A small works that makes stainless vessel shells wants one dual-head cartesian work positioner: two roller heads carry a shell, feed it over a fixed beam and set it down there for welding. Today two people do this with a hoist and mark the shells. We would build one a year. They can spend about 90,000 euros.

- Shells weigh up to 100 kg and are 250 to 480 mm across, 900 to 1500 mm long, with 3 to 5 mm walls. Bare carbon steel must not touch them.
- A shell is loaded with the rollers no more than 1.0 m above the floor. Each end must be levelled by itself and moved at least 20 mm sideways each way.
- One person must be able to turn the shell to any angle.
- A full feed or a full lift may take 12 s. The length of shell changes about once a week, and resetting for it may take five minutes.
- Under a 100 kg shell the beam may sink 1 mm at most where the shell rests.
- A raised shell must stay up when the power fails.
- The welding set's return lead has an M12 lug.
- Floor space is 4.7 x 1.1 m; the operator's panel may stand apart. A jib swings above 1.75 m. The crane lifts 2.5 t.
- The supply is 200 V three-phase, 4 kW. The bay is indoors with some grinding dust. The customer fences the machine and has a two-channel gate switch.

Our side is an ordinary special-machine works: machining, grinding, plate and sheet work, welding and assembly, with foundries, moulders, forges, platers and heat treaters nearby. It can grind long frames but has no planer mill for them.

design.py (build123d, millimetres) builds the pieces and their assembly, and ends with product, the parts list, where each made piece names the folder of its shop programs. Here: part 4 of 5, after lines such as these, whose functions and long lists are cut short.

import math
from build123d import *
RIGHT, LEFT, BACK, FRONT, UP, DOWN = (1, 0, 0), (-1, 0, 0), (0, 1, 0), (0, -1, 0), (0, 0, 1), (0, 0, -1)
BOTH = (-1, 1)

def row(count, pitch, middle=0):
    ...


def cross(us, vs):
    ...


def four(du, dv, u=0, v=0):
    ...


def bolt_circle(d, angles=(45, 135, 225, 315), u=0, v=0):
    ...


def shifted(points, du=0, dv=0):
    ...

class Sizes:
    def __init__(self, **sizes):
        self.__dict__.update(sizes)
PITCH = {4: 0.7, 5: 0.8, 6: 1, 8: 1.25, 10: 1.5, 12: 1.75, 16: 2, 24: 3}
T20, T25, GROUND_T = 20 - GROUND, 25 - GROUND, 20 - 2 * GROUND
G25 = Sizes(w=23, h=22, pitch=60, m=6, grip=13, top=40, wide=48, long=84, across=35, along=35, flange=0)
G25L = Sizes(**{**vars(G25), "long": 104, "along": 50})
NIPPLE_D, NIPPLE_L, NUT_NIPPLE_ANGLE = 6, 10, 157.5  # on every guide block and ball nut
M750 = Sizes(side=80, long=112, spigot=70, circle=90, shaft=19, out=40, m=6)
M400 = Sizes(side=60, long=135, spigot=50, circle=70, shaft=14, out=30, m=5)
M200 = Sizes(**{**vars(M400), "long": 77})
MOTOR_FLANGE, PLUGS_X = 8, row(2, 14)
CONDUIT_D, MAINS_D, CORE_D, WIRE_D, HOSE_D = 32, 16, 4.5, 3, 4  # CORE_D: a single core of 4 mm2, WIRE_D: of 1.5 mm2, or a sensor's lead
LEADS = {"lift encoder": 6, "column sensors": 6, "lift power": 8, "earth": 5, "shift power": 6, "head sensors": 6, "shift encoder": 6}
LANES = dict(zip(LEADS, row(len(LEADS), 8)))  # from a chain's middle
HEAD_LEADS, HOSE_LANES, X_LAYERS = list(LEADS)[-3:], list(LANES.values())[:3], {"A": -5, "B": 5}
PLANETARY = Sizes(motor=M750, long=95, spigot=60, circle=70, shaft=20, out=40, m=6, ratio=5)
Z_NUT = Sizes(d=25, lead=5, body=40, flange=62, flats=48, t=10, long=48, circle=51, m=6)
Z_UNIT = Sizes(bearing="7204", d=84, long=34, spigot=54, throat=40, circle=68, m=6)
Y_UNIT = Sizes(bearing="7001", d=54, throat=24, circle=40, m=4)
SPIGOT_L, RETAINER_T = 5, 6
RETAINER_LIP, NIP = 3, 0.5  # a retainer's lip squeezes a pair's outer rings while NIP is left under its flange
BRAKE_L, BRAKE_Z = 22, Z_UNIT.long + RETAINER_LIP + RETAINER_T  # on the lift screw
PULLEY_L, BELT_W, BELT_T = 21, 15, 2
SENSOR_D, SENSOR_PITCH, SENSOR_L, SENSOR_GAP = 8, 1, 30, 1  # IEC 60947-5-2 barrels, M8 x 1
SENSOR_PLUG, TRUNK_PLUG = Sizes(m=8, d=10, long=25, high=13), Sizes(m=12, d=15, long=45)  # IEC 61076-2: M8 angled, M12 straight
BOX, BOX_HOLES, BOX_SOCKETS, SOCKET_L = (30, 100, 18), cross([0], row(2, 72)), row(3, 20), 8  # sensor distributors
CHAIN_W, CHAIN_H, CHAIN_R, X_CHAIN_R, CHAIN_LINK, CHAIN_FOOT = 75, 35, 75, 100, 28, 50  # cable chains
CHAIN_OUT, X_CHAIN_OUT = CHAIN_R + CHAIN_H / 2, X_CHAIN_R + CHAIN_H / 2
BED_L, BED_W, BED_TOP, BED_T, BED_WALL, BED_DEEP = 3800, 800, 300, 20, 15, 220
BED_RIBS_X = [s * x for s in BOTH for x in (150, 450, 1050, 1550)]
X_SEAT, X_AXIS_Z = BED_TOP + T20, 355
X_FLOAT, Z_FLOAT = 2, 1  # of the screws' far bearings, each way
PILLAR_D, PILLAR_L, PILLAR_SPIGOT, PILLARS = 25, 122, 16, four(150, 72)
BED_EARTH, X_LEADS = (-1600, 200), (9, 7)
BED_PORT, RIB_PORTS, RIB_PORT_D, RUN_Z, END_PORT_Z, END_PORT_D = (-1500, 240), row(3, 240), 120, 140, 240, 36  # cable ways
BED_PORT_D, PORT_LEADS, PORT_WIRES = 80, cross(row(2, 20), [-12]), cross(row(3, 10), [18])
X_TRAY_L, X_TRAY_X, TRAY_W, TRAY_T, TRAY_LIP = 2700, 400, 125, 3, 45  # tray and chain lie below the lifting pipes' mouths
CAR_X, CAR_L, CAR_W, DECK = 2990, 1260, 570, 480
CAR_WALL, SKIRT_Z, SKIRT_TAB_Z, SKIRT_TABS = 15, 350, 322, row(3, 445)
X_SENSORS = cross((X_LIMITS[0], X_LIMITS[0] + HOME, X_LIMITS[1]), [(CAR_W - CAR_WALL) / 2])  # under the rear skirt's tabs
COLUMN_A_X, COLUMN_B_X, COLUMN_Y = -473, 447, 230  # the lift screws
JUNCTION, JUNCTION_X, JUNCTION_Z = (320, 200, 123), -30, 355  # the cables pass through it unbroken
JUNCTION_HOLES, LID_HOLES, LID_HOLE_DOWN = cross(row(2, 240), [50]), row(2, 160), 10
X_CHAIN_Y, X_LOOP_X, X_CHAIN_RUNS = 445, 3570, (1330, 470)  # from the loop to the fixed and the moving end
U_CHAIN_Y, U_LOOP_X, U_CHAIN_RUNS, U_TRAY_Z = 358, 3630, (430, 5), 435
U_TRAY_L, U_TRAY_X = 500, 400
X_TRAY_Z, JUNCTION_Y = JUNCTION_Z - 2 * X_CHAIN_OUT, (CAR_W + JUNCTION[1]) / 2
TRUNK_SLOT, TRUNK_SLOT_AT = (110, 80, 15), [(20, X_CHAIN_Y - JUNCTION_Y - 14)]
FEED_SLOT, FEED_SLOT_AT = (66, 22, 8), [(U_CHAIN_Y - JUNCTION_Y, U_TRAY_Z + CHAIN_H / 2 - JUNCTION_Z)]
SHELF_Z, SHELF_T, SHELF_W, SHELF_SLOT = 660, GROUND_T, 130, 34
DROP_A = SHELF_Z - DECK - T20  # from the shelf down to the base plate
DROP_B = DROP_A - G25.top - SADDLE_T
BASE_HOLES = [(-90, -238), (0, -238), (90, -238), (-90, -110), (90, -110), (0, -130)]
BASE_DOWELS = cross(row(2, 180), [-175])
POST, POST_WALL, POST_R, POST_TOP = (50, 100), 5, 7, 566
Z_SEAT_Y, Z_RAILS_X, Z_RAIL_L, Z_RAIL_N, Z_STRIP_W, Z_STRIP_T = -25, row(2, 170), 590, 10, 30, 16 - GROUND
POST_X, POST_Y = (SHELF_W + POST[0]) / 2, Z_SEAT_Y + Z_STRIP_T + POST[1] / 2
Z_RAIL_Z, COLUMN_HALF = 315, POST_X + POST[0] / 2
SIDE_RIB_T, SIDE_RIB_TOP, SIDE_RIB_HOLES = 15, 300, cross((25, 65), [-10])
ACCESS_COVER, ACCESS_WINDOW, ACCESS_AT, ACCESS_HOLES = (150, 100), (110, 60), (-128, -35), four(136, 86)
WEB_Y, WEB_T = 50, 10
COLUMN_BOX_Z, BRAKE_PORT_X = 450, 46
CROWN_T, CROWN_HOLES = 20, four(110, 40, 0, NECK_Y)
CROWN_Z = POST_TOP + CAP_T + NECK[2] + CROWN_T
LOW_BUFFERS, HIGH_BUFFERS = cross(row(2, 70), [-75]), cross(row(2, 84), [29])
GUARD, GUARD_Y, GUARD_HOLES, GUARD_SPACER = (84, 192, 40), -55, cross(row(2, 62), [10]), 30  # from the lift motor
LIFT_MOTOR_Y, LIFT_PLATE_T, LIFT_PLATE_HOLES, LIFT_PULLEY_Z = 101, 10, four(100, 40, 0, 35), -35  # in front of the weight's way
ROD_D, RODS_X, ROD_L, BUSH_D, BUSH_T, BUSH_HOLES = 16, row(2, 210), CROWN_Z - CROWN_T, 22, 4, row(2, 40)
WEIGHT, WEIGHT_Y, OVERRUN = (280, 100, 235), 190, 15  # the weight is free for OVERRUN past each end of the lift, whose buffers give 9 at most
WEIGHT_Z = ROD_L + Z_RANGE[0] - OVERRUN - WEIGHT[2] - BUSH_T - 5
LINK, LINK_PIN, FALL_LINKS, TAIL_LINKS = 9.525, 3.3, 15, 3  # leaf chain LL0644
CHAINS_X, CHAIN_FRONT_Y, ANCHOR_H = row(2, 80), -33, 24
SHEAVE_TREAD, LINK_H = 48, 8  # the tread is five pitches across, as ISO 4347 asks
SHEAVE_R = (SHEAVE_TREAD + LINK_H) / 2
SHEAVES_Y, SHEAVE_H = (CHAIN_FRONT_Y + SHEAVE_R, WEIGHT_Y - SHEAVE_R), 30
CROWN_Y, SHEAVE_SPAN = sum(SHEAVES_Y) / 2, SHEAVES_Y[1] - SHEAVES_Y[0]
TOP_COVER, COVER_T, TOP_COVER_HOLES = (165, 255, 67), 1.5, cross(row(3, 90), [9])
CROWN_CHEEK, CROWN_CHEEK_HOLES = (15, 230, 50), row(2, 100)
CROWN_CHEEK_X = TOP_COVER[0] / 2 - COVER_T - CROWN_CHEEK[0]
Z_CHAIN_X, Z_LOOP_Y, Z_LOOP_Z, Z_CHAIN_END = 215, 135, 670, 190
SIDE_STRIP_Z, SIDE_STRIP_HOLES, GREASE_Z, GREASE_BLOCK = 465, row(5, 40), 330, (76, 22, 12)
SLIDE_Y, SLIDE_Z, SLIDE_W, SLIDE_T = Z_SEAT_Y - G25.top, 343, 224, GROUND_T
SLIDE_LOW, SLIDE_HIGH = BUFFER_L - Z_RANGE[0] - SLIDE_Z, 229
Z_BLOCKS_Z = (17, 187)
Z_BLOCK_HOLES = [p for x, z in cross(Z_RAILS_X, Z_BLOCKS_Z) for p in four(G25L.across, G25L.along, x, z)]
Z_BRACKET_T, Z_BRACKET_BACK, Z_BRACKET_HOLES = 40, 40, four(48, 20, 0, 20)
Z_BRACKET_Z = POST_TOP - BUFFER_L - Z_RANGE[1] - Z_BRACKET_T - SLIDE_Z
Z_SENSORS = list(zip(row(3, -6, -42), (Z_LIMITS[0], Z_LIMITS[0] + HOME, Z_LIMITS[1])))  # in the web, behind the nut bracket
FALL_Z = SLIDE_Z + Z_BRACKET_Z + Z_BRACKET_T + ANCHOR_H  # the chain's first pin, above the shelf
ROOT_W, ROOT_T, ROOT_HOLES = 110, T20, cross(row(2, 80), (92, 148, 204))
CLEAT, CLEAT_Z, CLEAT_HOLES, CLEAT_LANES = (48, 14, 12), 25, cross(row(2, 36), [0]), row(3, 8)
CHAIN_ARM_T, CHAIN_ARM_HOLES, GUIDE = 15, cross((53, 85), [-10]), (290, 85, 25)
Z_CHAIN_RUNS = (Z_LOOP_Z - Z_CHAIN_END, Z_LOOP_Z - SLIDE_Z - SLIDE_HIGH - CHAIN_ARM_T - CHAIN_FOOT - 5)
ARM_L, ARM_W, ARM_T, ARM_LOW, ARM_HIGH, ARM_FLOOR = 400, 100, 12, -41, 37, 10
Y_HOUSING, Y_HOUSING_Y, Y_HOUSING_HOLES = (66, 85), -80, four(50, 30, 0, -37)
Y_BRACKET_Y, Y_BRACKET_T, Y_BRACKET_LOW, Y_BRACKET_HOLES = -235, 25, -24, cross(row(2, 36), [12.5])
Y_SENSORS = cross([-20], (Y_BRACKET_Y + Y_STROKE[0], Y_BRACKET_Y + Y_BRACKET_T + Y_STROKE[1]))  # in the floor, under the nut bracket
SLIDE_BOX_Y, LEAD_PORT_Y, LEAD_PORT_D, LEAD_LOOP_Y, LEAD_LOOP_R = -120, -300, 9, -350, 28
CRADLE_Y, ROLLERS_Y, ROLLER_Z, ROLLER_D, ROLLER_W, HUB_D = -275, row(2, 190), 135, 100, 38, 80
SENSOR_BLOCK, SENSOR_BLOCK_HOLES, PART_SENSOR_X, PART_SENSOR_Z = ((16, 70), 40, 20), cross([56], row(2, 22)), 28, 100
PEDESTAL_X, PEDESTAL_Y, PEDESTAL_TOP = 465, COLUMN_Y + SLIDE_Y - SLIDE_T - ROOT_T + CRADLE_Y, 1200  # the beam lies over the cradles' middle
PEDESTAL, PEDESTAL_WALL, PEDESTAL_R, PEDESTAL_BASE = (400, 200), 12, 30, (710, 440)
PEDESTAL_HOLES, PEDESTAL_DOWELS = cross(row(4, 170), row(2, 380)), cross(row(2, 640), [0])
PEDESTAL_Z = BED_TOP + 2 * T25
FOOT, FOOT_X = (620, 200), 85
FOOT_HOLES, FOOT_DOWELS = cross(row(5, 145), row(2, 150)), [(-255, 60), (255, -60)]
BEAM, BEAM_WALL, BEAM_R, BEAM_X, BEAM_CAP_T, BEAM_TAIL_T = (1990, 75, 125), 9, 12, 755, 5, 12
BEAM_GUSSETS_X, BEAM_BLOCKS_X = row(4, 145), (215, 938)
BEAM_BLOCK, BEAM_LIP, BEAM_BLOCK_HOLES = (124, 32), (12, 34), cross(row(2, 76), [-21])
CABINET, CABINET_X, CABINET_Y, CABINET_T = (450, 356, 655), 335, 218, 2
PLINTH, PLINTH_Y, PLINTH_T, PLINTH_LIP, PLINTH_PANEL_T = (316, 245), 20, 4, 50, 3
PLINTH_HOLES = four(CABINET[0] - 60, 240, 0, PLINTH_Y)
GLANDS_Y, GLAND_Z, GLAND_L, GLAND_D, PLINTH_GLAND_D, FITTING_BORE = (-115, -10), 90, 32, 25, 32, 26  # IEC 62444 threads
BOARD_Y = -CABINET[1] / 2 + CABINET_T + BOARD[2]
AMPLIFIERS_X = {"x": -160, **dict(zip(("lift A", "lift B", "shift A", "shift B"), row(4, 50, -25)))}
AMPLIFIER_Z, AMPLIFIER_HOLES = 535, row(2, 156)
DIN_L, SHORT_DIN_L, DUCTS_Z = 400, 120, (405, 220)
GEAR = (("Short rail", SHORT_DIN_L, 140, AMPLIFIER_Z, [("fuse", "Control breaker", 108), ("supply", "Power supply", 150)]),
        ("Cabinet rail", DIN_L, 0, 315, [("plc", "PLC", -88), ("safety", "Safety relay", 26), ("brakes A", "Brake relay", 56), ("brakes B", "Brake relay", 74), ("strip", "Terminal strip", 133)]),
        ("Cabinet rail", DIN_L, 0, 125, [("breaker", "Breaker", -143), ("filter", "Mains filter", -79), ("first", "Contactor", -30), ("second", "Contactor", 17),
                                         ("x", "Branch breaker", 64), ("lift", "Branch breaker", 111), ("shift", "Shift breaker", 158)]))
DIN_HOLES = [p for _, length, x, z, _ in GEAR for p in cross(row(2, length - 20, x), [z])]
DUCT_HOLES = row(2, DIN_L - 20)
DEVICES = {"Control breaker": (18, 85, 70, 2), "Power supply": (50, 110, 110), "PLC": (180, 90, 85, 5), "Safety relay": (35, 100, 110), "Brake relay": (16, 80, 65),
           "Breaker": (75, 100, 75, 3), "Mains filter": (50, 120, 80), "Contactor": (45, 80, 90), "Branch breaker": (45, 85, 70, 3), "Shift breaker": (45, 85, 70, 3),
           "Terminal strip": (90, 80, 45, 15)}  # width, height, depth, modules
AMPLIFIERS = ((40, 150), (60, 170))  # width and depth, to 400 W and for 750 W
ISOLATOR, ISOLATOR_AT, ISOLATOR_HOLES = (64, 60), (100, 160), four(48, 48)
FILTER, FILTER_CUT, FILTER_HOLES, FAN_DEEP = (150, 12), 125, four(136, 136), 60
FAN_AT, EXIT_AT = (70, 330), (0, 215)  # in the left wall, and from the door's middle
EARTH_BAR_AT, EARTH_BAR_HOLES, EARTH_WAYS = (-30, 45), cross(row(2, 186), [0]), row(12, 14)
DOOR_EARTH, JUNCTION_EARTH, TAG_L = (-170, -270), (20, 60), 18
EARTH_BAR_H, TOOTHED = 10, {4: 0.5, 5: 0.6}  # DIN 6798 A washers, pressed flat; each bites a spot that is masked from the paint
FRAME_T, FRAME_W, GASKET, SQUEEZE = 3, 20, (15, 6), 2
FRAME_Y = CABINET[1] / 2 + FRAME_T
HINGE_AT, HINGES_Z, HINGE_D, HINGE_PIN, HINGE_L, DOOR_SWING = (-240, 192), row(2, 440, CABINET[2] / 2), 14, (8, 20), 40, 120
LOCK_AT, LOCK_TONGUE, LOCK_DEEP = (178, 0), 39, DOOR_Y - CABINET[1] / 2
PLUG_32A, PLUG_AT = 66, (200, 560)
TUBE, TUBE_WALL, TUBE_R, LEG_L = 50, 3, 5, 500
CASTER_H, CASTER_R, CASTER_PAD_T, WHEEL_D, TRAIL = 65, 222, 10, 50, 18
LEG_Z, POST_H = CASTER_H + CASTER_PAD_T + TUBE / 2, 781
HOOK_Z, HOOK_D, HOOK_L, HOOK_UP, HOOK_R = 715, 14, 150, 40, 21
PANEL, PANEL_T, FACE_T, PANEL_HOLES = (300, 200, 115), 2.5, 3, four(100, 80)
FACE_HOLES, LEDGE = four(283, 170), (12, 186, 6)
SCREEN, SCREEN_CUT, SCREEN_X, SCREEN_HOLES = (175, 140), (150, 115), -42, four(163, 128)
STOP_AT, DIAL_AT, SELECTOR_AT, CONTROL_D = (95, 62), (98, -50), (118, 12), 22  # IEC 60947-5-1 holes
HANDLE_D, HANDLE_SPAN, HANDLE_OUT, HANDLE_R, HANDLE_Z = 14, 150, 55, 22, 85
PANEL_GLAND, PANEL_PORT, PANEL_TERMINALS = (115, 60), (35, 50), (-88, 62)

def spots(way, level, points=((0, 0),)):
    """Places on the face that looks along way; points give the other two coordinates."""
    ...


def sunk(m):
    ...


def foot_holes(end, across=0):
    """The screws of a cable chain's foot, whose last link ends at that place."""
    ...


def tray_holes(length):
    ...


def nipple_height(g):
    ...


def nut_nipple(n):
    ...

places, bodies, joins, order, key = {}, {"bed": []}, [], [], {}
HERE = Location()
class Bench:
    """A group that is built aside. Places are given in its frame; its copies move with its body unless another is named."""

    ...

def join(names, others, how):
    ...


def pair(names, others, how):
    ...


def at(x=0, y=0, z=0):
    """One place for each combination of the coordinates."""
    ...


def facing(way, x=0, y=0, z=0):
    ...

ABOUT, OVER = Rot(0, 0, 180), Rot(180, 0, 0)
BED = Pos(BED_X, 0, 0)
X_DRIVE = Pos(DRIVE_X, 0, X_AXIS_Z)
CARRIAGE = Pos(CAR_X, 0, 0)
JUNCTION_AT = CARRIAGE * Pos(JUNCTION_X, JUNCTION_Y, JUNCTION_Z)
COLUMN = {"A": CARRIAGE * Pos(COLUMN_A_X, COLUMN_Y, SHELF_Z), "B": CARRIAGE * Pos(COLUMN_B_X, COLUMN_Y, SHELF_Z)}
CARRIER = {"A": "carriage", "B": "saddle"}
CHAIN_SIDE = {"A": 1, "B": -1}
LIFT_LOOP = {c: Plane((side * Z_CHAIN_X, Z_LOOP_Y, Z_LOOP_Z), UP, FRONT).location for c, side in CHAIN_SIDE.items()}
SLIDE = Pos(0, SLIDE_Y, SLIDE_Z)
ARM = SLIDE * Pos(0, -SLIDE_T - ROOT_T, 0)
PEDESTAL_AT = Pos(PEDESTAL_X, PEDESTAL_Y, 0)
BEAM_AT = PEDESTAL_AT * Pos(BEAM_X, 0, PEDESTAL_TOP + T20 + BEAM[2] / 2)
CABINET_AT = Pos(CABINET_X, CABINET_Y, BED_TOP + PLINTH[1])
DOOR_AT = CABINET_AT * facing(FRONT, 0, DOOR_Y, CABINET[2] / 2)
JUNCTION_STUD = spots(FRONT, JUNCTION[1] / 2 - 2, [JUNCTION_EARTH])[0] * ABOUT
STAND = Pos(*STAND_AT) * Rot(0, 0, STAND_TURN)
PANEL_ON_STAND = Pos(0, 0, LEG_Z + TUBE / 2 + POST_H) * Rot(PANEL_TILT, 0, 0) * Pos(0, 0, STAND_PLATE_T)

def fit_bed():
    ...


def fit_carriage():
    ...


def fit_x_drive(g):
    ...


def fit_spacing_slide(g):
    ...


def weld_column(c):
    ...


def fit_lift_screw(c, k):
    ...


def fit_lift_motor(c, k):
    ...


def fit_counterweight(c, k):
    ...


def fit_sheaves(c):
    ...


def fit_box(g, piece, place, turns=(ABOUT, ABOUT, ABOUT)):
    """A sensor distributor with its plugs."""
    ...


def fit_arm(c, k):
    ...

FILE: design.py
def fit_column(c):
    k = key[c] = Sizes()
    side, slide = CHAIN_SIDE[c], f"slide {c}"
    g = Bench(f"column {c}", CARRIER[c], COLUMN[c])
    g.fit(weld_column(c))
    g.put("Lift rail", [p * Rot(0, 0, 90) for p in spots(FRONT, Z_SEAT_Y, cross(Z_RAILS_X, [Z_RAIL_Z]))], FRONT, 280)
    g.screws(6, 20, FRONT, Z_SEAT_Y - G25.grip, cross(Z_RAILS_X, row(Z_RAIL_N, G25.pitch, Z_RAIL_Z)))
    for z, s in zip(Z_BLOCKS_Z, BOTH):
        g.put("Lift block", [p * Rot(0, 0, 90 * s) for p in spots(FRONT, Z_SEAT_Y, cross(Z_RAILS_X, [SLIDE_Z + z]))], UP, 400, slide)
    k.high = g.put("Lift buffer", spots(DOWN, POST_TOP, HIGH_BUFFERS), DOWN, 15)
    g.fit(fit_lift_screw(c, k), (UP, SPIGOT_L + 1), (FRONT, 320))
    g.screws(6, 75, UP, BRAKE_Z + BRAKE_L, bolt_circle(Z_UNIT.circle))
    k.low = g.put("Lift buffer", spots(UP, 0, LOW_BUFFERS), UP, 15)
    g.put("Sensor", spots(FRONT, Z_BRACKET_BACK + SENSOR_GAP, Z_SENSORS), BACK)
    g.put("Sensor nut", spots(BACK, WEB_Y + WEB_T, Z_SENSORS), BACK)
    fit_box(g, "Column box", facing(BACK, 0, WEB_Y + WEB_T, COLUMN_BOX_Z))
    g.put("Lift motor plate", at(0, LIFT_MOTOR_Y, -SHELF_T), BACK, 200)
    g.screws(6, 20, DOWN, -SHELF_T - LIFT_PLATE_T, shifted(LIFT_PLATE_HOLES, 0, LIFT_MOTOR_Y), washers=True)
    g.fit(fit_lift_motor(c, k), (UP, 60), (BACK, 200))
    g.put("Cap screw M5x16", spots(UP, MOTOR_FLANGE - SHELF_T, bolt_circle(M400.circle, v=LIFT_MOTOR_Y)), UP, M400.long + 15)
    g.reached_from(BACK, 200)
    # an endless belt, slipped over its pulleys while the motor plate is loose
    k.lift_belt, = g.put("Lift belt", Pos(0, 0, LIFT_PULLEY_Z - PULLEY_L) * Rot(0, 0, 90), "wound")
    floor, hangers = -SHELF_T - LIFT_PLATE_T - GUARD_SPACER, shifted(GUARD_HOLES, 0, LIFT_MOTOR_Y)
    g.put("Guard spacer", spots(UP, floor, hangers), DOWN, 200)
    g.put("Belt guard", at(0, LIFT_MOTOR_Y + GUARD_Y, floor - COVER_T), DOWN, GUARD_SPACER)
    g.reached_from(FRONT, 420)
    g.screws(6, 40, DOWN, floor - COVER_T, hangers)
    g.fit(fit_counterweight(c, k), (BACK, 120))
    g.screws(8, 35, DOWN, -SHELF_T, cross(RODS_X, [WEIGHT_Y]))
    g.put("Crown plate", at(z=CROWN_Z))
    g.screws(8, 35, UP, CROWN_Z, CROWN_HOLES + cross(RODS_X, [WEIGHT_Y]))
    join(g.bearing("6001", facing(DOWN, z=CROWN_Z - RETAINER_LIP - Z_FLOAT), UP, 30, g.body, f"lift screw {c}")[1:], k.lift_screw[:1], "press")
    g.put("Small retainer", at(z=CROWN_Z))
    g.screws(4, 12, UP, CROWN_Z + RETAINER_T, bolt_circle(Y_UNIT.circle))
    g.fit(fit_sheaves(c), (UP, 60))
    g.screws(6, 60, UP, CROWN_Z + CROWN_CHEEK[2], shifted(cross(row(2, 2 * CROWN_CHEEK_X + CROWN_CHEEK[0]), CROWN_CHEEK_HOLES), 0, CROWN_Y))
    ends = g.put("Leaf chain", at(CHAINS_X, CHAIN_FRONT_Y, FALL_Z), "threaded", body=slide)
    ends += g.put("Leaf chain tail", at(CHAINS_X, WEIGHT_Y, WEIGHT_Z + WEIGHT[2] + ANCHOR_H), "threaded", body=f"weight {c}")
    pair(ends, k.anchors + k.weight_anchors, "linked")  # by a pin with a split pin
    g.put("Top cover", Pos(0, CROWN_Y, CROWN_Z + TOP_COVER[2]) * OVER)
    for way in (LEFT, RIGHT):
        g.screws(4, 8, way, way[0] * TOP_COVER[0] / 2, shifted(TOP_COVER_HOLES, CROWN_Y, CROWN_Z), "Button")
        g.put("Access cover", spots(way, way[0] * (COLUMN_HALF + SIDE_RIB_T), [ACCESS_AT]), way)
        g.screws(4, 8, way, way[0] * (COLUMN_HALF + SIDE_RIB_T + COVER_T), shifted(ACCESS_HOLES, *ACCESS_AT), "Button")
    g.put("Side strip", at(COLUMN_HALF, POST_Y - 20, SIDE_STRIP_Z), RIGHT)
    g.screws(4, 8, RIGHT, COLUMN_HALF + 3, [(POST_Y - 20, SIDE_STRIP_Z + z) for z in SIDE_STRIP_HOLES], "Button")
    g.put("Grease block", facing(RIGHT, COLUMN_HALF, POST_Y, GREASE_Z), RIGHT)
    g.screws(4, 16, RIGHT, COLUMN_HALF + GREASE_BLOCK[2], cross(row(2, 60, POST_Y), [GREASE_Z]))

    g.frame, g.body = COLUMN[c] * SLIDE, slide
    p = Bench(f"slide plate set {c}", slide, g.frame)
    k.plate, = p.put("Slide plate")
    p.put("Cable cleat", facing(BACK, z=CLEAT_Z), BACK)
    p.screws(4, 20, BACK, CLEAT[2], shifted(CLEAT_HOLES, 0, CLEAT_Z))
    g.fit(p, (FRONT, 250))
    g.screws(6, 20, FRONT, sunk(6) - SLIDE_T, Z_BLOCK_HOLES)
    g.screws(8, 25, FRONT, sunk(8) - SLIDE_T, shifted(Z_BRACKET_HOLES, 0, Z_BRACKET_Z))
    g.fit(fit_arm(c, k), (FRONT, 250))
    g.screws(10, 35, FRONT, -SLIDE_T - ROOT_T, ROOT_HOLES)
    guide_y, guide_z = Z_LOOP_Y - CHAIN_OUT - 3 - SLIDE_Y, SLIDE_HIGH + CHAIN_ARM_T
    a = Bench(f"chain arm weldment {c}", slide, g.frame)
    arm = a.put("Chain arm", Pos(0, 0, guide_z - CHAIN_ARM_T / 2) * Rot(0, 90 - 90 * side, 0))
    a.put("Chain guide", Plane((side * Z_CHAIN_X, guide_y, guide_z + GUIDE[0] / 2), UP, BACK).location, weld=arm)
    g.fit(a, (UP, 250))
    g.screws(6, 25, UP, guide_z, [(side * x, y) for x, y in CHAIN_ARM_HOLES])

    g.frame, g.body = COLUMN[c], CARRIER[c]
    rib, rear, out = COLUMN_HALF + SIDE_RIB_T, Z_LOOP_Y + CHAIN_OUT + 5, (side, 0, 0)
    g.put(f"Chain bracket {c}", facing(FRONT, side * (rib + Z_CHAIN_X + 40) / 2, rear, -40), out)
    g.screws(6, 16, out, side * (rib + 5), SIDE_RIB_HOLES)
    g.unit(UP, 760, ("Lift chain run", LIFT_LOOP[c]), ("Lift chain loop", LIFT_LOOP[c], slide))
    feet = [[(x, z) for z, x in foot_holes(Z_LOOP_Z - run, side * Z_CHAIN_X)] for run in Z_CHAIN_RUNS]
    g.screws(5, 12, BACK, rear, feet[0])
    g.screws(5, 10, FRONT, guide_y + SLIDE_Y, feet[1], body=slide)
    if c == "B":
        g.put("U chain angle", at(rib, 0, U_TRAY_Z + 2 * CHAIN_OUT - SHELF_Z), RIGHT)
        g.screws(6, 16, RIGHT, rib + 5, SIDE_RIB_HOLES)
    return g

def fit_pedestal(g):
    g.frame = PEDESTAL_AT
    b = Bench("pedestal weldment", "bed", PEDESTAL_AT)
    base = b.put("Pedestal base", at(z=PEDESTAL_Z - T25))
    tube = b.put("Pedestal tube", at(z=PEDESTAL_Z), weld=base)
    half = [Pos(x, PEDESTAL[1] / 2, PEDESTAL_Z) * Rot(0, 0, 90) for x in row(3, 160)] + at(PEDESTAL[0] / 2, row(2, 120), PEDESTAL_Z)
    b.put("Pedestal gusset", half + [ABOUT * p for p in half], UP, 850, weld=base + tube)
    top = b.put("Pedestal top", at(FOOT_X, 0, PEDESTAL_TOP - T20), weld=tube)
    b.put("Pedestal knee", [p * OVER for p in at(PEDESTAL[0] / 2, row(2, 120), PEDESTAL_TOP - T20)], RIGHT, 220, weld=tube + top)
    g.fit(b, (UP, 200))
    g.screws(16, 40, UP, PEDESTAL_Z, PEDESTAL_HOLES)
    g.dowels(UP, PEDESTAL_Z - T25, PEDESTAL_DOWELS, base + key["pad"])

    length, width, height = BEAM
    b = Bench("beam weldment", "bed", BEAM_AT)
    foot = b.put("Beam foot", at(FOOT_X - BEAM_X, 0, -height / 2 - T20))
    beam = b.put("Beam", weld=foot)
    b.put("Beam gusset", [Pos(FOOT_X - BEAM_X + x, s * width / 2, -height / 2) * Rot(0, 0, 90 * s) for x, s in cross(BEAM_GUSSETS_X, BOTH)], UP, 140, weld=foot + beam)
    b.put("Beam tip cap", at(length / 2), RIGHT, weld=beam)
    b.put("Beam tail cap", at(-length / 2), LEFT, weld=beam)
    g.fit(b, (UP, 100))
    g.screws(12, 35, UP, PEDESTAL_TOP + T20, shifted(FOOT_HOLES, FOOT_X))
    g.dowels(UP, PEDESTAL_TOP, shifted(FOOT_DOWELS, FOOT_X), foot + top)
    g.frame = BEAM_AT
    g.put("Beam block", at(BEAM_BLOCKS_X, 0, height / 2))
    g.screws(8, 20, FRONT, -width / 2 - BEAM_LIP[0], [p for x in BEAM_BLOCKS_X for p in shifted(BEAM_BLOCK_HOLES, x, height / 2)])
    stud = facing(LEFT, -length / 2 - BEAM_TAIL_T, 0, 40) * ABOUT  # for the user's work return lead
    g.put("Earth lug", stud, LEFT)
    g.put("Earth bolt", stud * Pos(0, 0, 8), LEFT)


def fit_gland(g, piece, locknut, place, wall):
    out = Plane(place).z_dir
    g.put(piece, place, tuple(out), 20)
    g.put(locknut, place * Pos(0, 0, -wall - 5), tuple(-out), 70)
    g.reached_from(UP, 200)


def fit_earth_stud(g, place):
    """Through 2 sheet; place is on the bare spot of its inner face, which the toothed washer bites."""
    inward = Plane(place).z_dir
    g.put("Button screw M5x10", place * facing(DOWN, z=-2), tuple(-inward), 15)
    for piece, z in (("Lock washer M5", 0), ("Earth tag", TOOTHED[5]), ("Nut M5", TOOTHED[5] + 1)):
        g.put(piece, place * Pos(0, 0, z), tuple(inward), 20)
        g.reached_from(UP, 120)


def fit_door():
    w = Bench("door weldment", "door", DOOR_AT)
    key["door"] = w.put("Cabinet door")
    w.frame = CABINET_AT
    key["sockets"] = w.put("Hinge socket leaf", at(*HINGE_AT, HINGES_Z), LEFT, weld=key["door"])
    d = Bench("door with lock", "door", DOOR_AT)
    d.fit(w)
    d.put("Exit filter", spots(DOWN, 0, [EXIT_AT]), DOWN)
    d.screws(4, 20, DOWN, -FILTER[1], shifted(FILTER_HOLES, *EXIT_AT), "Button")
    d.put("Nut M4", spots(UP, CABINET_T, shifted(FILTER_HOLES, *EXIT_AT)))
    fit_earth_stud(d, Pos(*DOOR_EARTH, CABINET_T))
    key["lock"] = d.unit(DOWN, 50, ("Lock housing", at(*LOCK_AT)), ("Lock knob", at(*LOCK_AT), "door lock"))
    d.put("Control nut", at(*LOCK_AT, CABINET_T))
    d.put("Lock tongue", at(*LOCK_AT), body="door lock")
    d.screws(5, 10, UP, LOCK_DEEP + 3, [LOCK_AT], "Button", "door lock")
    return d


def fit_cabinet(g):
    g.frame = CABINET_AT
    width, depth, height = CABINET
    middle = Pos(0, PLINTH_Y, -PLINTH[1] / 2)
    p = Bench("plinth", "bed", CABINET_AT)
    sides = p.put("Plinth side", [middle * turn * Plane((width / 2, 0, 0), FRONT, LEFT).location for turn in (HERE, ABOUT)])
    for side, holes in zip(sides, (PLINTH_HOLES[2:], PLINTH_HOLES[:2])):
        p.put("Weld nut M6", spots(DOWN, -PLINTH_T, holes), (-math.copysign(1, holes[0][0]), 0, 0), 60, weld=[side])
        p.reached_from(UP, 60)
    for way in (FRONT, BACK):
        p.put("Plinth panel", middle * facing(way, 0, way[1] * PLINTH[0] / 2), way, weld=sides)
    g.fit(p, (UP, 20), (BACK, 340))
    g.screws(6, 16, UP, PLINTH_T - PLINTH[1], PLINTH_HOLES)
    for (turn, piece), y in cross(((HERE, "Conduit fitting"), (ABOUT, "Plinth gland")), GLANDS_Y):
        fit_gland(g, piece, "Plinth gland nut", middle * turn * facing(RIGHT, width / 2, y, GLAND_Z - PLINTH[1] / 2), PLINTH_T)

    w = Bench("cabinet weldment", "bed", CABINET_AT)
    shell = w.put("Cabinet shell", facing(BACK, 0, -depth / 2, height / 2))
    w.put("Mounting board", facing(FRONT, 0, BOARD_Y, height / 2), BACK, 380, weld=shell)
    ends = w.put("Cabinet floor", HERE, DOWN, weld=shell) + w.put("Cabinet roof", at(z=height - CABINET_T), weld=shell)
    frame = w.put("Door frame", facing(BACK, 0, depth / 2, height / 2), BACK, weld=shell + ends)
    key["pins"] = w.put("Hinge pin leaf", at(*HINGE_AT, HINGES_Z), LEFT, weld=shell)
    b = Bench("wired cabinet", "bed", CABINET_AT)
    b.fit(w)
    for axis, x in AMPLIFIERS_X.items():
        b.put("X amplifier" if axis == "x" else "Amplifier", facing(BACK, x, BOARD_Y, AMPLIFIER_Z), BACK, 350)
    b.screws(4, 8, BACK, BOARD_Y + 4, shifted(cross(AMPLIFIERS_X.values(), AMPLIFIER_HOLES), 0, AMPLIFIER_Z), "Button")
    for top_hat_rail, _, rail_x, z, devices in GEAR:
        r = Bench(f"gear row {z}", "bed", CABINET_AT)
        hat = r.put(top_hat_rail, facing(BACK, rail_x, BOARD_Y, z))
        for _, piece, x in devices:
            r.put(piece, facing(BACK, x, BOARD_Y, z), RIGHT, DIN_L, clamp=hat)
        b.fit(r, (BACK, 350))
    b.screws(4, 6, BACK, BOARD_Y + 1, DIN_HOLES, "Button")
    b.put("Wiring duct", spots(BACK, BOARD_Y, cross([0], DUCTS_Z)), BACK, 350)
    b.screws(4, 6, BACK, BOARD_Y + 2, cross(DUCT_HOLES, DUCTS_Z), "Button")
    b.put("Lock washer M4", spots(BACK, BOARD_Y, shifted(EARTH_BAR_HOLES, *EARTH_BAR_AT)), BACK)
    b.put("Earth bar", spots(BACK, BOARD_Y + TOOTHED[4], [EARTH_BAR_AT]), BACK, 350)
    b.screws(4, 16, BACK, BOARD_Y + TOOTHED[4] + EARTH_BAR_H, shifted(EARTH_BAR_HOLES, *EARTH_BAR_AT))
    b.put("Isolator", spots(LEFT, CABINET_T - width / 2, [ISOLATOR_AT]), RIGHT, 60)
    b.reached_from(BACK, 150)
    b.screws(4, 10, LEFT, -width / 2, shifted(ISOLATOR_HOLES, *ISOLATOR_AT), "Button")
    b.put("Fan", spots(LEFT, -width / 2, [FAN_AT]), LEFT)
    b.screws(4, 20, LEFT, -width / 2 - FILTER[1], shifted(FILTER_HOLES, *FAN_AT), "Button")
    b.put("Nut M4", spots(RIGHT, CABINET_T - width / 2, shifted(FILTER_HOLES, *FAN_AT)), RIGHT, FAN_DEEP + 10)
    b.reached_from(BACK, 250)
    key["gasket"] = b.put("Door gasket", facing(BACK, 0, FRAME_Y, height / 2), BACK, glue=frame)
    g.fit(b, (BACK, 400))
    g.put("Cap screw M6x12", spots(UP, CABINET_T, PLINTH_HOLES), UP, FRAME_W + 15)
    g.reached_from(BACK, 400)
    g.fit(fit_door(), (UP, HINGE_PIN[1] + 2), (LEFT, 14), (BACK, 100))


def fit_cable_ways(g):
    g.frame = CARRIAGE
    g.put("U chain tray", Pos(U_TRAY_X, (CAR_W + TRAY_W) / 2, U_TRAY_Z) * OVER, BACK, 200)
    g.screws(6, 12, BACK, CAR_W / 2 + TRAY_T, [(U_TRAY_X + x, U_TRAY_Z - 30) for x in tray_holes(U_TRAY_L)])
    g.frame = JUNCTION_AT
    length, width, height = JUNCTION
    b = Bench("junction box set", "carriage", JUNCTION_AT)
    box = b.put("Junction box")
    b.put("Weld nut M4", [p for way in (LEFT, RIGHT) for p in spots(way, way[0] * (2 - length / 2), cross(LID_HOLES, [height - LID_HOLE_DOWN]))], weld=box)
    fit_earth_stud(b, JUNCTION_STUD)
    b.put("Trunk grommet", spots(DOWN, 0, TRUNK_SLOT_AT), DOWN, 20)
    for way in (LEFT, RIGHT):
        b.put("Feed grommet", spots(way, way[0] * length / 2, FEED_SLOT_AT), way, 20)
    g.fit(b, (BACK, 250))
    g.screws(6, 12, BACK, 2 - width / 2, JUNCTION_HOLES)
    g.frame = HERE
    for axis, x, y, z, out, runs, carriers, t in (("X", X_LOOP_X, X_CHAIN_Y, X_TRAY_Z, X_CHAIN_OUT, X_CHAIN_RUNS, ("bed", "carriage"), 2),
                                                  ("U", U_LOOP_X, U_CHAIN_Y, U_TRAY_Z, CHAIN_OUT, U_CHAIN_RUNS, ("carriage", "saddle"), 5)):
        g.unit(BACK, 220, *((f"{axis} chain {part}", at(x, y, z + out), body) for part, body in zip(("run", "loop"), carriers)))
        g.screws(5, 10, DOWN, z - TRAY_T, foot_holes(x - runs[0], y), body=carriers[0])
        g.screws(5, 10, UP, z + 2 * out + t, foot_holes(x - runs[1], y), body=carriers[1])
    g.frame = JUNCTION_AT
    g.put("Junction lid", Pos(0, 0, height + 2) * OVER, UP, 30)
    g.reached_from(BACK, 250)
    for way in (LEFT, RIGHT):
        g.screws(4, 8, way, way[0] * (length / 2 + 2), cross(LID_HOLES, [height - LID_HOLE_DOWN]), "Button")


def fit_stand():
    b = Bench("stand weldment", "bed", STAND * Rot(0, 0, 45))
    arms = [Rot(0, 0, a) for a in (0, 180, 90, 270)]
    long_leg = b.put("Long leg", at(-LEG_L / 2, 0, LEG_Z))
    short_legs = b.put("Short leg", [a * Pos(TUBE / 2, 0, LEG_Z) for a in arms[2:]], weld=long_leg)
    legs = 2 * long_leg + short_legs
    pair(b.put("Leg cap", [a * Pos(LEG_L / 2, 0, LEG_Z) for a in arms]), legs, "weld")
    pair(b.put("Caster pad", [a * Pos(CASTER_R, 0, CASTER_H) for a in arms], DOWN), legs, "weld")
    swivels = [b.frame * a * Pos(CASTER_R, 0, CASTER_H) * a.inverse() * ABOUT for a in arms]
    b.frame = STAND
    upright = b.put("Stand post", at(z=LEG_Z + TUBE / 2), weld=long_leg)
    b.put("Stand plate", PANEL_ON_STAND, weld=upright)
    b.put("Cable hook", Pos(-TUBE / 2, 0, HOOK_Z) * ABOUT, LEFT, weld=upright)

    g = Bench("panel stand", "bed")
    g.fit(b)
    for place in swivels:
        g.unit(DOWN, 20, ("Caster fork", place), ("Caster wheel", place * facing(BACK, TRAIL, 0, WHEEL_D / 2 - CASTER_H)))
    g.frame = STAND * PANEL_ON_STAND
    length, width, height = PANEL
    p = Bench("panel box weldment", "bed", g.frame)
    p.put("Panel ledge", at(row(2, length - 2 * PANEL_T - LEDGE[0]), 0, height), weld=p.put("Panel box"))
    g.fit(p, (UP, 50))
    g.screws(6, 10, UP, PANEL_T, PANEL_HOLES)
    for way, inward, turn in ((RIGHT, LEFT, HERE), (LEFT, RIGHT, ABOUT)):
        g.put("Handle", turn * Pos(length / 2, 0, HANDLE_Z), way)
        g.put("Cap screw M6x12", spots(inward, way[0] * (length / 2 - PANEL_T), cross(row(2, HANDLE_SPAN), [HANDLE_Z])), inward, 30)
        g.reached_from(UP, 60)
    fit_gland(g, "Gland", "Gland nut", spots(FRONT, -width / 2, [PANEL_GLAND])[0], PANEL_T)
    g.put("Service port", spots(FRONT, PANEL_T - width / 2, [PANEL_PORT]), BACK, 20)
    g.put("Panel terminals", spots(FRONT, PANEL_T - width / 2, [PANEL_TERMINALS]))
    g.screws(4, 12, FRONT, -width / 2, shifted(cross(row(2, 60), [0]), *PANEL_PORT) + four(72, 36, *PANEL_TERMINALS), "Button")
    f = Bench("panel face set", "bed", g.frame * Pos(0, 0, height + FACE_T))
    f.put("Panel face")
    f.unit(UP, 60, ("Touch panel", at(SCREEN_X)), ("Touch glass", at(SCREEN_X, 0, 5)))
    f.screws(4, 8, DOWN, -FACE_T, shifted(SCREEN_HOLES, SCREEN_X), "Button")
    for piece, place in (("Stop button", STOP_AT), ("Pulse dial", DIAL_AT), ("Selector", SELECTOR_AT)):
        f.put(piece, at(*place))
        f.put("Control nut", at(*place, -FACE_T - 5), DOWN)
    g.fit(f, (UP, 70))
    g.screws(4, 8, UP, height + FACE_T, FACE_HOLES, "Button")
    return g


def fit_machine():
    g = Bench("machine", "bed")
    g.fit(fit_bed())
    g.fit(fit_carriage(), (RIGHT, 1500))
    fit_x_drive(g)
    g.body = "carriage"
    fit_spacing_slide(g)
    for c, drop in (("A", DROP_A), ("B", DROP_B)):
        g.frame, g.body = COLUMN[c], CARRIER[c]
        g.fit(fit_column(c), (UP, 1100))
        g.screws(12, 35, UP, -drop, BASE_HOLES)
        g.dowels(UP, -drop - T20, BASE_DOWELS, key[f"{c} base"] + key[f"{c} seat"])
        g.reached_from(FRONT, 400)
    g.body = "carriage"
    fit_cable_ways(g)
    g.body = "bed"
    fit_pedestal(g)
    fit_cabinet(g)
    g.frame = HERE
    g.fit(fit_stand(), (FRONT, 300))
    g.put("Mains plug", facing(RIGHT, *PLUG_AT, PLUG_32A / 2), BACK)
    order.extend(g.steps)


# ================================================================ cables and hoses
cables = []


def on(body, frame, *corners):
    return [(body, (frame * Pos(*corner)).position) for corner in corners]


def lay(d, *legs, radius=0, finish="black rubber"):
    """A cable through the corners of its legs, each bent to three diameters or more. A corner may give its own radius."""
    corners = sum(legs, [])
    ways = [(b[1] - a[1]).normalized() for a, b in zip(corners, corners[1:])]
    through = [(*corners[0][:2], ways[0])]
    for (body, corner, *own), before, after in zip(corners[1:], ways, ways[1:]):
        cut = max(3.05 * d, radius, *own) * math.tan(math.radians(before.get_angle(after)) / 2)
        through += [(body, corner - before * cut, before), (body, corner + after * cut, after)]
    through.append((*corners[-1][:2], ways[-1]))
    kept = through[:1] + [b for a, b in zip(through, through[1:]) if (b[1] - a[1]).length > 0.5]
    cables.append({"d": d, "finish": finish, "through": [[body, [round(v, 2) for v in p], [round(v, 4) for v in way]] for body, p, way in kept]})


def bent(radius, corners):
    return [(*corner, radius) for corner in corners]


def through_chain(loop, runs, across, fixed, moving, r=CHAIN_R):
    """Along a cable chain, from its fixed end."""
    return on(fixed, loop, (-runs[0], across, -r)) + bent(r, on(moving, loop, *((r, across, s * r) for s in BOTH)))


def to_tag(body, stud):
    return on(body, stud, (TAG_L + 40, 0, 3), (TAG_L, 0, 3))


def device(name):
    """Its place on the board, and its sizes."""
    return next((x, z, DEVICES[piece]) for *_, z, devices in GEAR for called, piece, x in devices if called == name)


def terminal(name, dx, dz):
    x, z, size = device(name)
    return x + dx, BOARD_Y + size[2], z + dz


def poles(name, dz, count=3):
    return [terminal(name, dx, dz) for dx in row(count, device(name)[2][0] / count)]


def socket(axis, kind, dx=0, dz=0):
    """On an amplifier's front."""
    z = row(4, 32, AMPLIFIER_Z)[("power", "encoder", "bus", "supply").index(kind)]
    return AMPLIFIERS_X[axis] + dx, BOARD_Y + AMPLIFIERS[axis == "x"][1] + 12, z + dz


def out_from(start, y):
    return on("bed", CABINET_AT, start, (start[0], y, start[2]))


def wire_cabinet():
    def wire(a, b, d, colour):
        out = max(a[1], b[1], BOARD_Y + DEVICES["Safety relay"][2]) + 3.5 * d + 5 * (len(cables) % 5)
        lay(d, out_from(a, out), out_from(b, out)[::-1], finish=f"{colour} plastic")

    def phases(starts, ends, d):
        for a, b in zip(starts, ends):
            wire(a, b, d, "black")

    # the 20 A line in single cores of 4 mm2, as far as the branch breakers
    x, y, z = CABINET_T + (ISOLATOR[1] - CABINET[0]) / 2, ISOLATOR_AT[0] - ISOLATOR[0] / 2, ISOLATOR_AT[1]
    for dx, inlet in zip(row(3, 15), poles("breaker", 18)):
        lay(CORE_D, out_from((x + dx, y, z), y - 30), out_from(inlet, y - 70)[::-1], finish="black plastic")
    line = ("breaker", "filter", "first", "second", "x")
    for a, b in zip(line, line[1:]):
        phases(poles(a, -18), poles(b, 18), CORE_D)
    for a, b in (("x", "lift"), ("lift", "shift")):
        phases(poles(a, 2), poles(b, 18), CORE_D)
    phases(poles("filter", -28), poles("fuse", -18, 2), CORE_D)
    # from there in 1.5 mm2
    phases(poles("fuse", 18, 2), poles("supply", 28), WIRE_D)
    for axis in AMPLIFIERS_X:
        phases(poles(axis.split()[0], -12 if "B" in axis else -18), [socket(axis, "supply", dx) for dx in row(3, 6)], WIRE_D)

    # protective earth, a wire to each way of the bar; the last way takes the carriage's
    bar = [earth_way(k) for k in range(len(EARTH_WAYS) - 1)]
    door = on("bed", CABINET_AT, (-60, 120, 260), (-60, 165, 260)) + to_tag("door", DOOR_AT * Pos(*DOOR_EARTH, CABINET_T))  # slack for the door's swing
    for end in (out_from((x, y, z - 20), y - 30)[::-1], door, to_tag("bed", BED * Pos(*BED_EARTH, BED_TOP))):
        lay(CORE_D, out_from(bar.pop(0), BOARD_Y + 130), end, finish="green plastic")
    for way, end in zip(bar, (terminal("filter", 0, 30), *(socket(axis, "supply", 0, -8) for axis in AMPLIFIERS_X), poles("supply", 28)[2], terminal("strip", 42, 18))):
        wire(way, end, CORE_D, "green")

    relays = [f"brakes {c}" for c in "AB"]
    for dz, colour in ((8, "blue"), (13, "white")):  # 24 V and its return
        for a, b in (("supply", "plc"), ("plc", "safety"), *cross(["safety"], ["first", "second"]), *cross(["plc", "safety"], ["strip", *relays])):
            wire(terminal(a, 4, -dz), terminal(b, -4, dz), WIRE_D, colour)
        for c, relay in zip("AB", relays):  # the brake cores of the lift's power cable
            wire(terminal(relay, 4, dz), socket(f"lift {c}", "power", 8, dz - 10), WIRE_D, colour)
        fan = (FAN_DEEP - 10 - CABINET[0] / 2, FAN_AT[0] - (FILTER_CUT - 1) / 2, FAN_AT[1] + dz)
        lay(WIRE_D, out_from(terminal("supply", -10, dz), -25), on("bed", CABINET_AT, (90, -25, DUCTS_Z[0] + dz)), out_from(fan, -25)[::-1], finish=f"{colour} plastic")
    bus = [terminal("plc", 36, 18)] + [socket(axis, "bus", dx) for axis in AMPLIFIERS_X for dx in row(2, 10)]
    for a, b in zip(bus[::2], bus[1::2]):
        wire(a, b, 4, "grey")


def earth_way(k):
    return EARTH_BAR_AT[0] + EARTH_WAYS[k], BOARD_Y + TOOTHED[4] + EARTH_BAR_H, EARTH_BAR_AT[1]


def conduit(k, dy=0, dz=0):
    """From the plinth to the X chain's tray: the first for power and earth, the second for encoders and sensors."""
    y, z, lane, lying = CABINET_Y + PLINTH_Y + GLANDS_Y[k], BED_TOP + GLAND_Z, row(2, CONDUIT_D + 8, X_CHAIN_Y)[k], X_TRAY_Z + CONDUIT_D / 2
    return bent(3.05 * CONDUIT_D, on("bed", Pos(0, dy, dz), (CABINET_X + CABINET[0] / 2 + GLAND_L, y, z), (720, y, z), (880 - 20 * k, lane, BED_TOP + 40),
                                     (1000, lane, lying), (X_LOOP_X - X_CHAIN_RUNS[0] - 300, lane, lying)))


def wire_bed():
    gland_z, (mains_y, panel_y) = BED_TOP + GLAND_Z, (CABINET_Y + PLINTH_Y - y for y in GLANDS_Y)
    switch = CABINET_T + ISOLATOR[1] - CABINET[0] / 2
    inlet = CABINET_X + switch + 55

    def through_port(place, low):
        return on("bed", BED * Pos(*BED_PORT), (*place, gland_z + 60), (*place, low))

    lay(MAINS_D, on("bed", HERE, (*PLUG_AT, PLUG_32A / 2), (10, PLUG_AT[1], PLUG_32A / 2), (10, mains_y + 110, gland_z), (10, mains_y, gland_z), (inlet, mains_y, gland_z), (inlet, mains_y, gland_z + 85)),
        on("bed", CABINET_AT, (switch + 55, ISOLATOR_AT[0], -10), (switch + 55, *ISOLATOR_AT), (switch, *ISOLATOR_AT)))
    motor = PILLAR_L + 15 + PLANETARY.long + M750.long - 10
    for kind, y, d, place in zip(("power", "encoder"), PLUGS_X, X_LEADS, PORT_LEADS):
        lay(d, out_from(socket("x", kind), 130 + y), on("bed", CABINET_AT, (-60, 130 + y, -30)), through_port(place, RUN_Z),
            on("bed", BED, *((x, y, RUN_Z) for x in (-1100, max(BED_RIBS_X) + 40)), (BED_L / 2 - 60, y, END_PORT_Z)),
            on("bed", X_DRIVE, (motor, y, END_PORT_Z - X_AXIS_Z), (motor, y, -M750.side / 2 - 10)))
    for (x, y), dx, low, place in zip(X_SENSORS, row(3, -6, 36), row(3, -5, RUN_Z), reversed(PORT_WIRES)):
        lay(WIRE_D, out_from(terminal("strip", dx, -18), 40), through_port(place, low), on("bed", BED, (x, y, low), (x, y, SKIRT_TAB_Z - SENSOR_GAP - SENSOR_L)))
    for k in range(len(GLANDS_Y)):
        lay(CONDUIT_D, conduit(k))

    # the panel's cable hangs in three loops from the stand's hook
    panel, (x, z), wall = STAND * PANEL_ON_STAND, PANEL_GLAND, -PANEL[1] / 2
    hooked, hanks, strip = HOOK_Z + (HOOK_D + MAINS_D) / 2, [], terminal("strip", -36, 0)
    for hook_x, low, *turn in ((-66, 210, (20, -105), (-95, -60)), (-115, 275, (-45, 10), (-170, -30)), (-90, 320, (-55, 50), (-120, -45))):
        hanks += [(*corner, low) for corner in turn] + [(hook_x - 22 * s, 50 * s, hooked) for s in BOTH]
    lay(MAINS_D, on("bed", panel, (PANEL_TERMINALS[0], wall + PANEL_T + 26, z), (PANEL_TERMINALS[0], -15, z - 8), (x, -15, z - 8), (x, wall + 25, z), (x, wall - 100, z)),
        on("bed", STAND, (80, -200, 700), *hanks, (-190, 190, 440)),
        on("bed", PEDESTAL_AT, *((x, -PEDESTAL_BASE[1] / 2 - MAINS_D, BED_TOP + MAINS_D / 2) for x in (420, 20 - PEDESTAL_X))),
        on("bed", HERE, *((20, y, BED_TOP + MAINS_D / 2) for y in (-200, 80)), (20, panel_y, gland_z), (inlet, panel_y, gland_z)),
        on("bed", CABINET_AT, (strip[0], 140, GLAND_Z - PLINTH[1])), out_from(strip, 140)[::-1])
    under = PANEL[2] + FACE_T - 48
    for k, (x, y, z) in enumerate([(SCREEN_X, 20, under + 3), (*STOP_AT, under), (*SELECTOR_AT, under), (*DIAL_AT, under)]):
        lane, low = PANEL_TERMINALS[0] + 18 + 6 * k, 35
        lay(4, on("bed", panel, (lane, wall + PANEL_T + 26, low + 8), (lane, wall + 50, low), (x, y, low), (x, y, z)), finish="blue plastic")


def to_carriage(c, lead):
    """From the amplifier, terminal strip or earth bar, by conduit and X chain, to below the junction box."""
    power = [("A", "earth")] + cross("AB", ("lift power", "shift power"))
    sensors = cross("AB", ("column sensors", "head sensors"))
    bundles = power, cross("AB", ("lift encoder", "shift encoder")) + sensors
    k = int((c, lead) not in power)
    if lead == "earth":
        start = earth_way(-1)
    elif (c, lead) in sensors:
        start = terminal("strip", row(4, 12)[sensors.index((c, lead))], -20)
    else:
        axis, kind = lead.split()
        start = socket(f"{axis} {c}", kind)
    (dy, dz), = bolt_circle(FITTING_BORE - 10, [360 * bundles[k].index((c, lead)) / len(bundles[k])])
    down, lane, r, loop = 65 + 20 * k, LANES[lead], X_CHAIN_R + X_LAYERS[c], Pos(X_LOOP_X, X_CHAIN_Y, X_TRAY_Z + X_CHAIN_OUT)
    return (out_from(start, down) + on("bed", CABINET_AT, (start[0], down, -30), (160, PLINTH_Y + GLANDS_Y[k] + dy, GLAND_Z - PLINTH[1] + dz)) + conduit(k, dy, dz)
            + on("bed", loop, (-X_CHAIN_RUNS[0] - CHAIN_FOOT - 30, lane, -r)) + through_chain(loop, X_CHAIN_RUNS, lane, "bed", "carriage", r)
            + on("carriage", JUNCTION_AT, (TRUNK_SLOT_AT[0][0] + 4 * X_LAYERS[c] + lane / 2, X_CHAIN_Y - JUNCTION_Y + lane, r - X_CHAIN_OUT)))


def to_column(c, lead):
    """On through the junction box, and for B through the U chain."""
    corners = to_carriage(c, lead)
    corners += on("carriage", HERE, (corners[-1][1].X, U_CHAIN_Y + LANES[lead], U_TRAY_Z + CHAIN_H / 2))
    if c == "B":
        corners += through_chain(Pos(U_LOOP_X, U_CHAIN_Y, U_TRAY_Z + CHAIN_OUT), U_CHAIN_RUNS, LANES[lead], "carriage", "saddle")
    return corners


def to_slide(c, lane, low, high, y):
    """Up through the lift chain, and round the column over the chain arm, to that y."""
    side, x, inner, front = CHAIN_SIDE[c], CHAIN_SIDE[c] * (Z_CHAIN_X + lane), CHAIN_SIDE[c] * (COLUMN_HALF + 34), Z_LOOP_Y - CHAIN_R
    return (on(CARRIER[c], COLUMN[c], (x, Z_LOOP_Y + CHAIN_R, low)) + through_chain(COLUMN[c] * LIFT_LOOP[c], Z_CHAIN_RUNS, -side * lane, CARRIER[c], f"slide {c}")
            + on(f"slide {c}", COLUMN[c], (x, front, high), (inner, front + 20, high), (inner, y, high)))


def wire_column(c):
    side, still, slide, column = CHAIN_SIDE[c], CARRIER[c], f"slide {c}", COLUMN[c]
    run, web, arm_top = U_TRAY_Z + CHAIN_H / 2 + 2 * CHAIN_R * (c == "B") - SHELF_Z, WEB_Y + WEB_T, SLIDE_Z + SLIDE_HIGH + CHAIN_ARM_T
    lanes = {lead: U_CHAIN_Y - COLUMN_Y + lane for lead, lane in LANES.items()}
    plug_x, plug_z, brake = M400.side / 2 + 10, M400.long - SHELF_T - 10, BRAKE_Z + BRAKE_L / 2
    for lead, dy in zip(("lift encoder", "lift power"), PLUGS_X):
        lay(LEADS[lead], to_column(c, lead), on(still, column, (POST_X - 6, lanes[lead], run), *((x, LIFT_MOTOR_Y + dy, plug_z) for x in (POST_X - 6, plug_x))))
    lay(WIRE_D, on(still, column, *((plug_x - 5, LIFT_MOTOR_Y + PLUGS_X[1], z) for z in (plug_z - 9, brake)),
                   *((BRAKE_PORT_X, y, brake) for y in (web + 10, WEB_Y - 4)), (*bolt_circle(Z_UNIT.d)[0], brake)))
    lead, trunk = "column sensors", COLUMN_BOX_Z - BOX[1] / 2 - TRUNK_PLUG.long
    lay(LEADS[lead], to_column(c, lead), on(still, column, *((POST_X + 10, lanes[lead], z) for z in (run, trunk - 160)), (0, lanes[lead], trunk - 100),
                                            *((0, web + BOX[2] / 2, z) for z in (trunk - 40, trunk))))
    for (x, z), dz in zip(Z_SENSORS, BOX_SOCKETS):
        tail, y = Z_BRACKET_BACK + SENSOR_GAP + SENSOR_L, web + BOX[2] + SENSOR_PLUG.high
        lay(WIRE_D, on(still, column, (-SENSOR_PLUG.long, y, COLUMN_BOX_Z + dz), (x, y, COLUMN_BOX_Z + dz), (x, y, z), (x, tail, z)))

    # to the head: down the slide's back through the cleat, and forward under the arm
    back, motor = SLIDE_Y + CLEAT[2] / 2, (Y_HOUSING_Y + M200.long - 1, -M200.side / 2 - 5)
    plugs = motor, (SLIDE_BOX_Y + BOX[1] / 2 + TRUNK_PLUG.long, ARM_LOW - BOX[2] / 2), motor
    for lead, x, high, (y, z) in zip(HEAD_LEADS, CLEAT_LANES, row(3, -7, arm_top + 11), plugs):
        under_guard = [(110, run), (55, run - 45)] * (c == "B")
        low = under_guard + [(side * (Z_CHAIN_X + LANES[lead]), run - 45 * (c == "B"))]
        lay(LEADS[lead], to_column(c, lead), on(still, column, *((u, lanes[lead], v) for u, v in low)), to_slide(c, LANES[lead], 20, high, back - 9),
            on(slide, column, (side * x, back, high), (side * x, back, SLIDE_Z + z)), on(slide, column * ARM, (side * x, y, z)))

    # grease hoses, to the lift nut and the upper blocks; all other nipples take the gun
    nut, block_y = Pos(0, 0, SLIDE_Z + Z_BRACKET_Z - Z_NUT.t - NIPPLE_L) * facing(DOWN), Z_SEAT_Y - nipple_height(G25L)
    for k, (lane, high, x) in enumerate(zip(HOSE_LANES, row(3, -5, arm_top + 29), (0, *Z_RAILS_X))):
        outlet, y, z = COLUMN_HALF + GREASE_BLOCK[2] / 2, POST_Y + POST[1] / 2 + 4 + 5 * k, GREASE_Z + 6 * (k - 1)
        round_posts = [(outlet, y, 150 - 5 * k), (-outlet, y, 150 - 5 * k)] * (c == "B")
        if x:
            end = on(slide, column, *((side * x, block_y, v) for v in (high, SLIDE_Z + Z_BLOCKS_Z[1] + G25L.long / 2 + NIPPLE_L)))
        else:
            end = on(slide, column, *((0, back + 9, v) for v in (high, nut.position.Z - 20))) + on(slide, column * nut, *((*nut_nipple(Z_NUT), v) for v in (20, 0)))
        lay(HOSE_D, on(still, column, (outlet, POST_Y + GREASE_BLOCK[0] / 2, z), (outlet, y, z), *round_posts, (side * outlet, y, 30 + 5 * k)),
            to_slide(c, lane, 30 + 5 * k, high, block_y if x else back), end, finish="white plastic")

    top = CROWN_Z + SHEAVE_H + SHEAVE_R
    for x in CHAINS_X:
        lay(LINK_H, on(slide, column, (x, CHAIN_FRONT_Y, FALL_Z + FALL_LINKS * LINK)), on(still, column, (x, CHAIN_FRONT_Y, top), (x, WEIGHT_Y, top)),
            on(f"weight {c}", column, (x, WEIGHT_Y, WEIGHT_Z + WEIGHT[2] + ANCHOR_H + TAIL_LINKS * LINK)), radius=SHEAVE_R, finish="steel")


def wire_head(c):
    slide, head, arm = f"slide {c}", f"head {c}", COLUMN[c] * ARM
    low, x = ARM_LOW - BOX[2] - SENSOR_PLUG.high, PART_SENSOR_X

    def from_plug(k, side):
        return on(slide, arm, *((side * out, SLIDE_BOX_Y + BOX_SOCKETS[k], low) for out in (SENSOR_PLUG.long, SENSOR_PLUG.long + 15 + 5 * k)))

    for k, place in enumerate(reversed(Y_SENSORS)):
        lay(WIRE_D, from_plug(k, -1), on(slide, arm, (*place, low), (*place, Y_BRACKET_LOW - SENSOR_GAP - SENSOR_L)))
    # the part sensor's 24 V lead takes the shift as a loop that rolls inside the arm's nose
    floor, front = ARM_LOW + ARM_FLOOR + 2 * WIRE_D, LEAD_LOOP_Y - LEAD_LOOP_R
    roof = floor + 2 * LEAD_LOOP_R
    lay(WIRE_D, from_plug(2, 1), on(slide, arm, (x, LEAD_PORT_Y, low), (x, LEAD_PORT_Y, floor)), bent(LEAD_LOOP_R, on(slide, arm, (x, front, floor), (x, front, roof))),
        on(head, arm, (x, CRADLE_Y, roof), (x, CRADLE_Y, PART_SENSOR_Z - SENSOR_L)))

def lay_cables():
    wire_cabinet()
    wire_bed()
    lay(LEADS["earth"], to_carriage("A", "earth"), to_tag("carriage", JUNCTION_AT * JUNCTION_STUD), finish="green plastic")
    for c in "AB":
        wire_column(c)
        wire_head(c)
    return cables


# ================================================================ parts list
STEEL, SHEET, STAINLESS, C45 = "mild steel S235", "steel DC01", "stainless steel 304", "steel C45"
NAVY, BLUE, BLACK, BRIGHT = "#383b50 paint", "#3c5a80 paint", "blackened steel", "nickel"
MADE = [
    (STEEL, NAVY, "Bed top, Bed front, Bed back, Bed rib, Bed tail end, Bed drive end, Lifting pipe, Foot pocket, Foot plate, X master strip, X rail strip, Datum lug, Pedestal pad, "
                  "Tail block, Tail plate, X chain tray, U chain tray, Deck, Front skirt, Rear skirt, Carriage end, Carriage rib, Bearer, Saddle, Column base, Post A, Post B, "
                  "Side rib A, Side rib B, Inner rib A, Inner rib B, Shelf, Column web, Lift rail strip, Column cap, Column neck, Counterweight, Weight stop, Chain bracket A, "
                  "Chain bracket B, U chain angle, Root plate, Arm left cheek, Arm right cheek, Arm floor, Arm nose, Arm bridge, Arm rib, Pedestal base, Pedestal tube, Pedestal gusset, "
                  "Pedestal knee, Pedestal top, Plinth side, Plinth panel, Long leg, Short leg, Leg cap, Caster pad, Stand post, Stand plate, Cable hook, Panel ledge"),
    (SHEET, NAVY, "X motor cover, Junction box, Junction lid, Top cover, Access cover, Belt guard, Nose cover, Panel box"),
    (SHEET, BLUE, "Cabinet shell, Cabinet roof, Cabinet floor, Cabinet door"),
    (STEEL, BLUE, "Mounting board, Door frame"),
    (SHEET, "#b4b490 paint", "Panel face"),
    (STEEL, BLACK, "X retainer, Gearhead plate, X nut bracket, Lift retainer, Lift motor plate, Sheave cheek, Lift nut bracket, Shift housing, "
                   "Small retainer, Shift nut bracket, Head top"),
    (STEEL, BRIGHT, "Drive plate, End bar, Crown plate, Slide plate, Roller bed, Roller cheek, Sensor block"),
    (STEEL, "zinc steel", "Head side, Head left side"),
    (C45, BLACK, "X bearing housing, Pillar, Shaft clamp, Lift bearing housing, Lift spacer, Guard spacer, Sheave shaft"),
    (C45, BRIGHT, "Idle shaft, Roller hub"),
    ("hardened shaft steel", "steel", "Guide rod"),
    (STAINLESS, "stainless steel", "Side strip, Bearing cap, Chain arm, Chain guide, Beam foot, Beam, Beam gusset, Beam tip cap, Beam tail cap, Beam block, Handle"),
    ("cast iron", "#33306e paint", "Floor pad"),
    ("TPU", "#77727a plastic", "Tyre"),  # cast urethane, 90 Shore A
]


def threads(at, d, depth, pitch=None, male=False):
    """Threads that run from each place into the face."""
    return [{"male": male, "d": d, "pitch": pitch or PITCH[d], "from": list(p.position), "to": list((p * Pos(0, 0, -depth)).position)} for p in at]
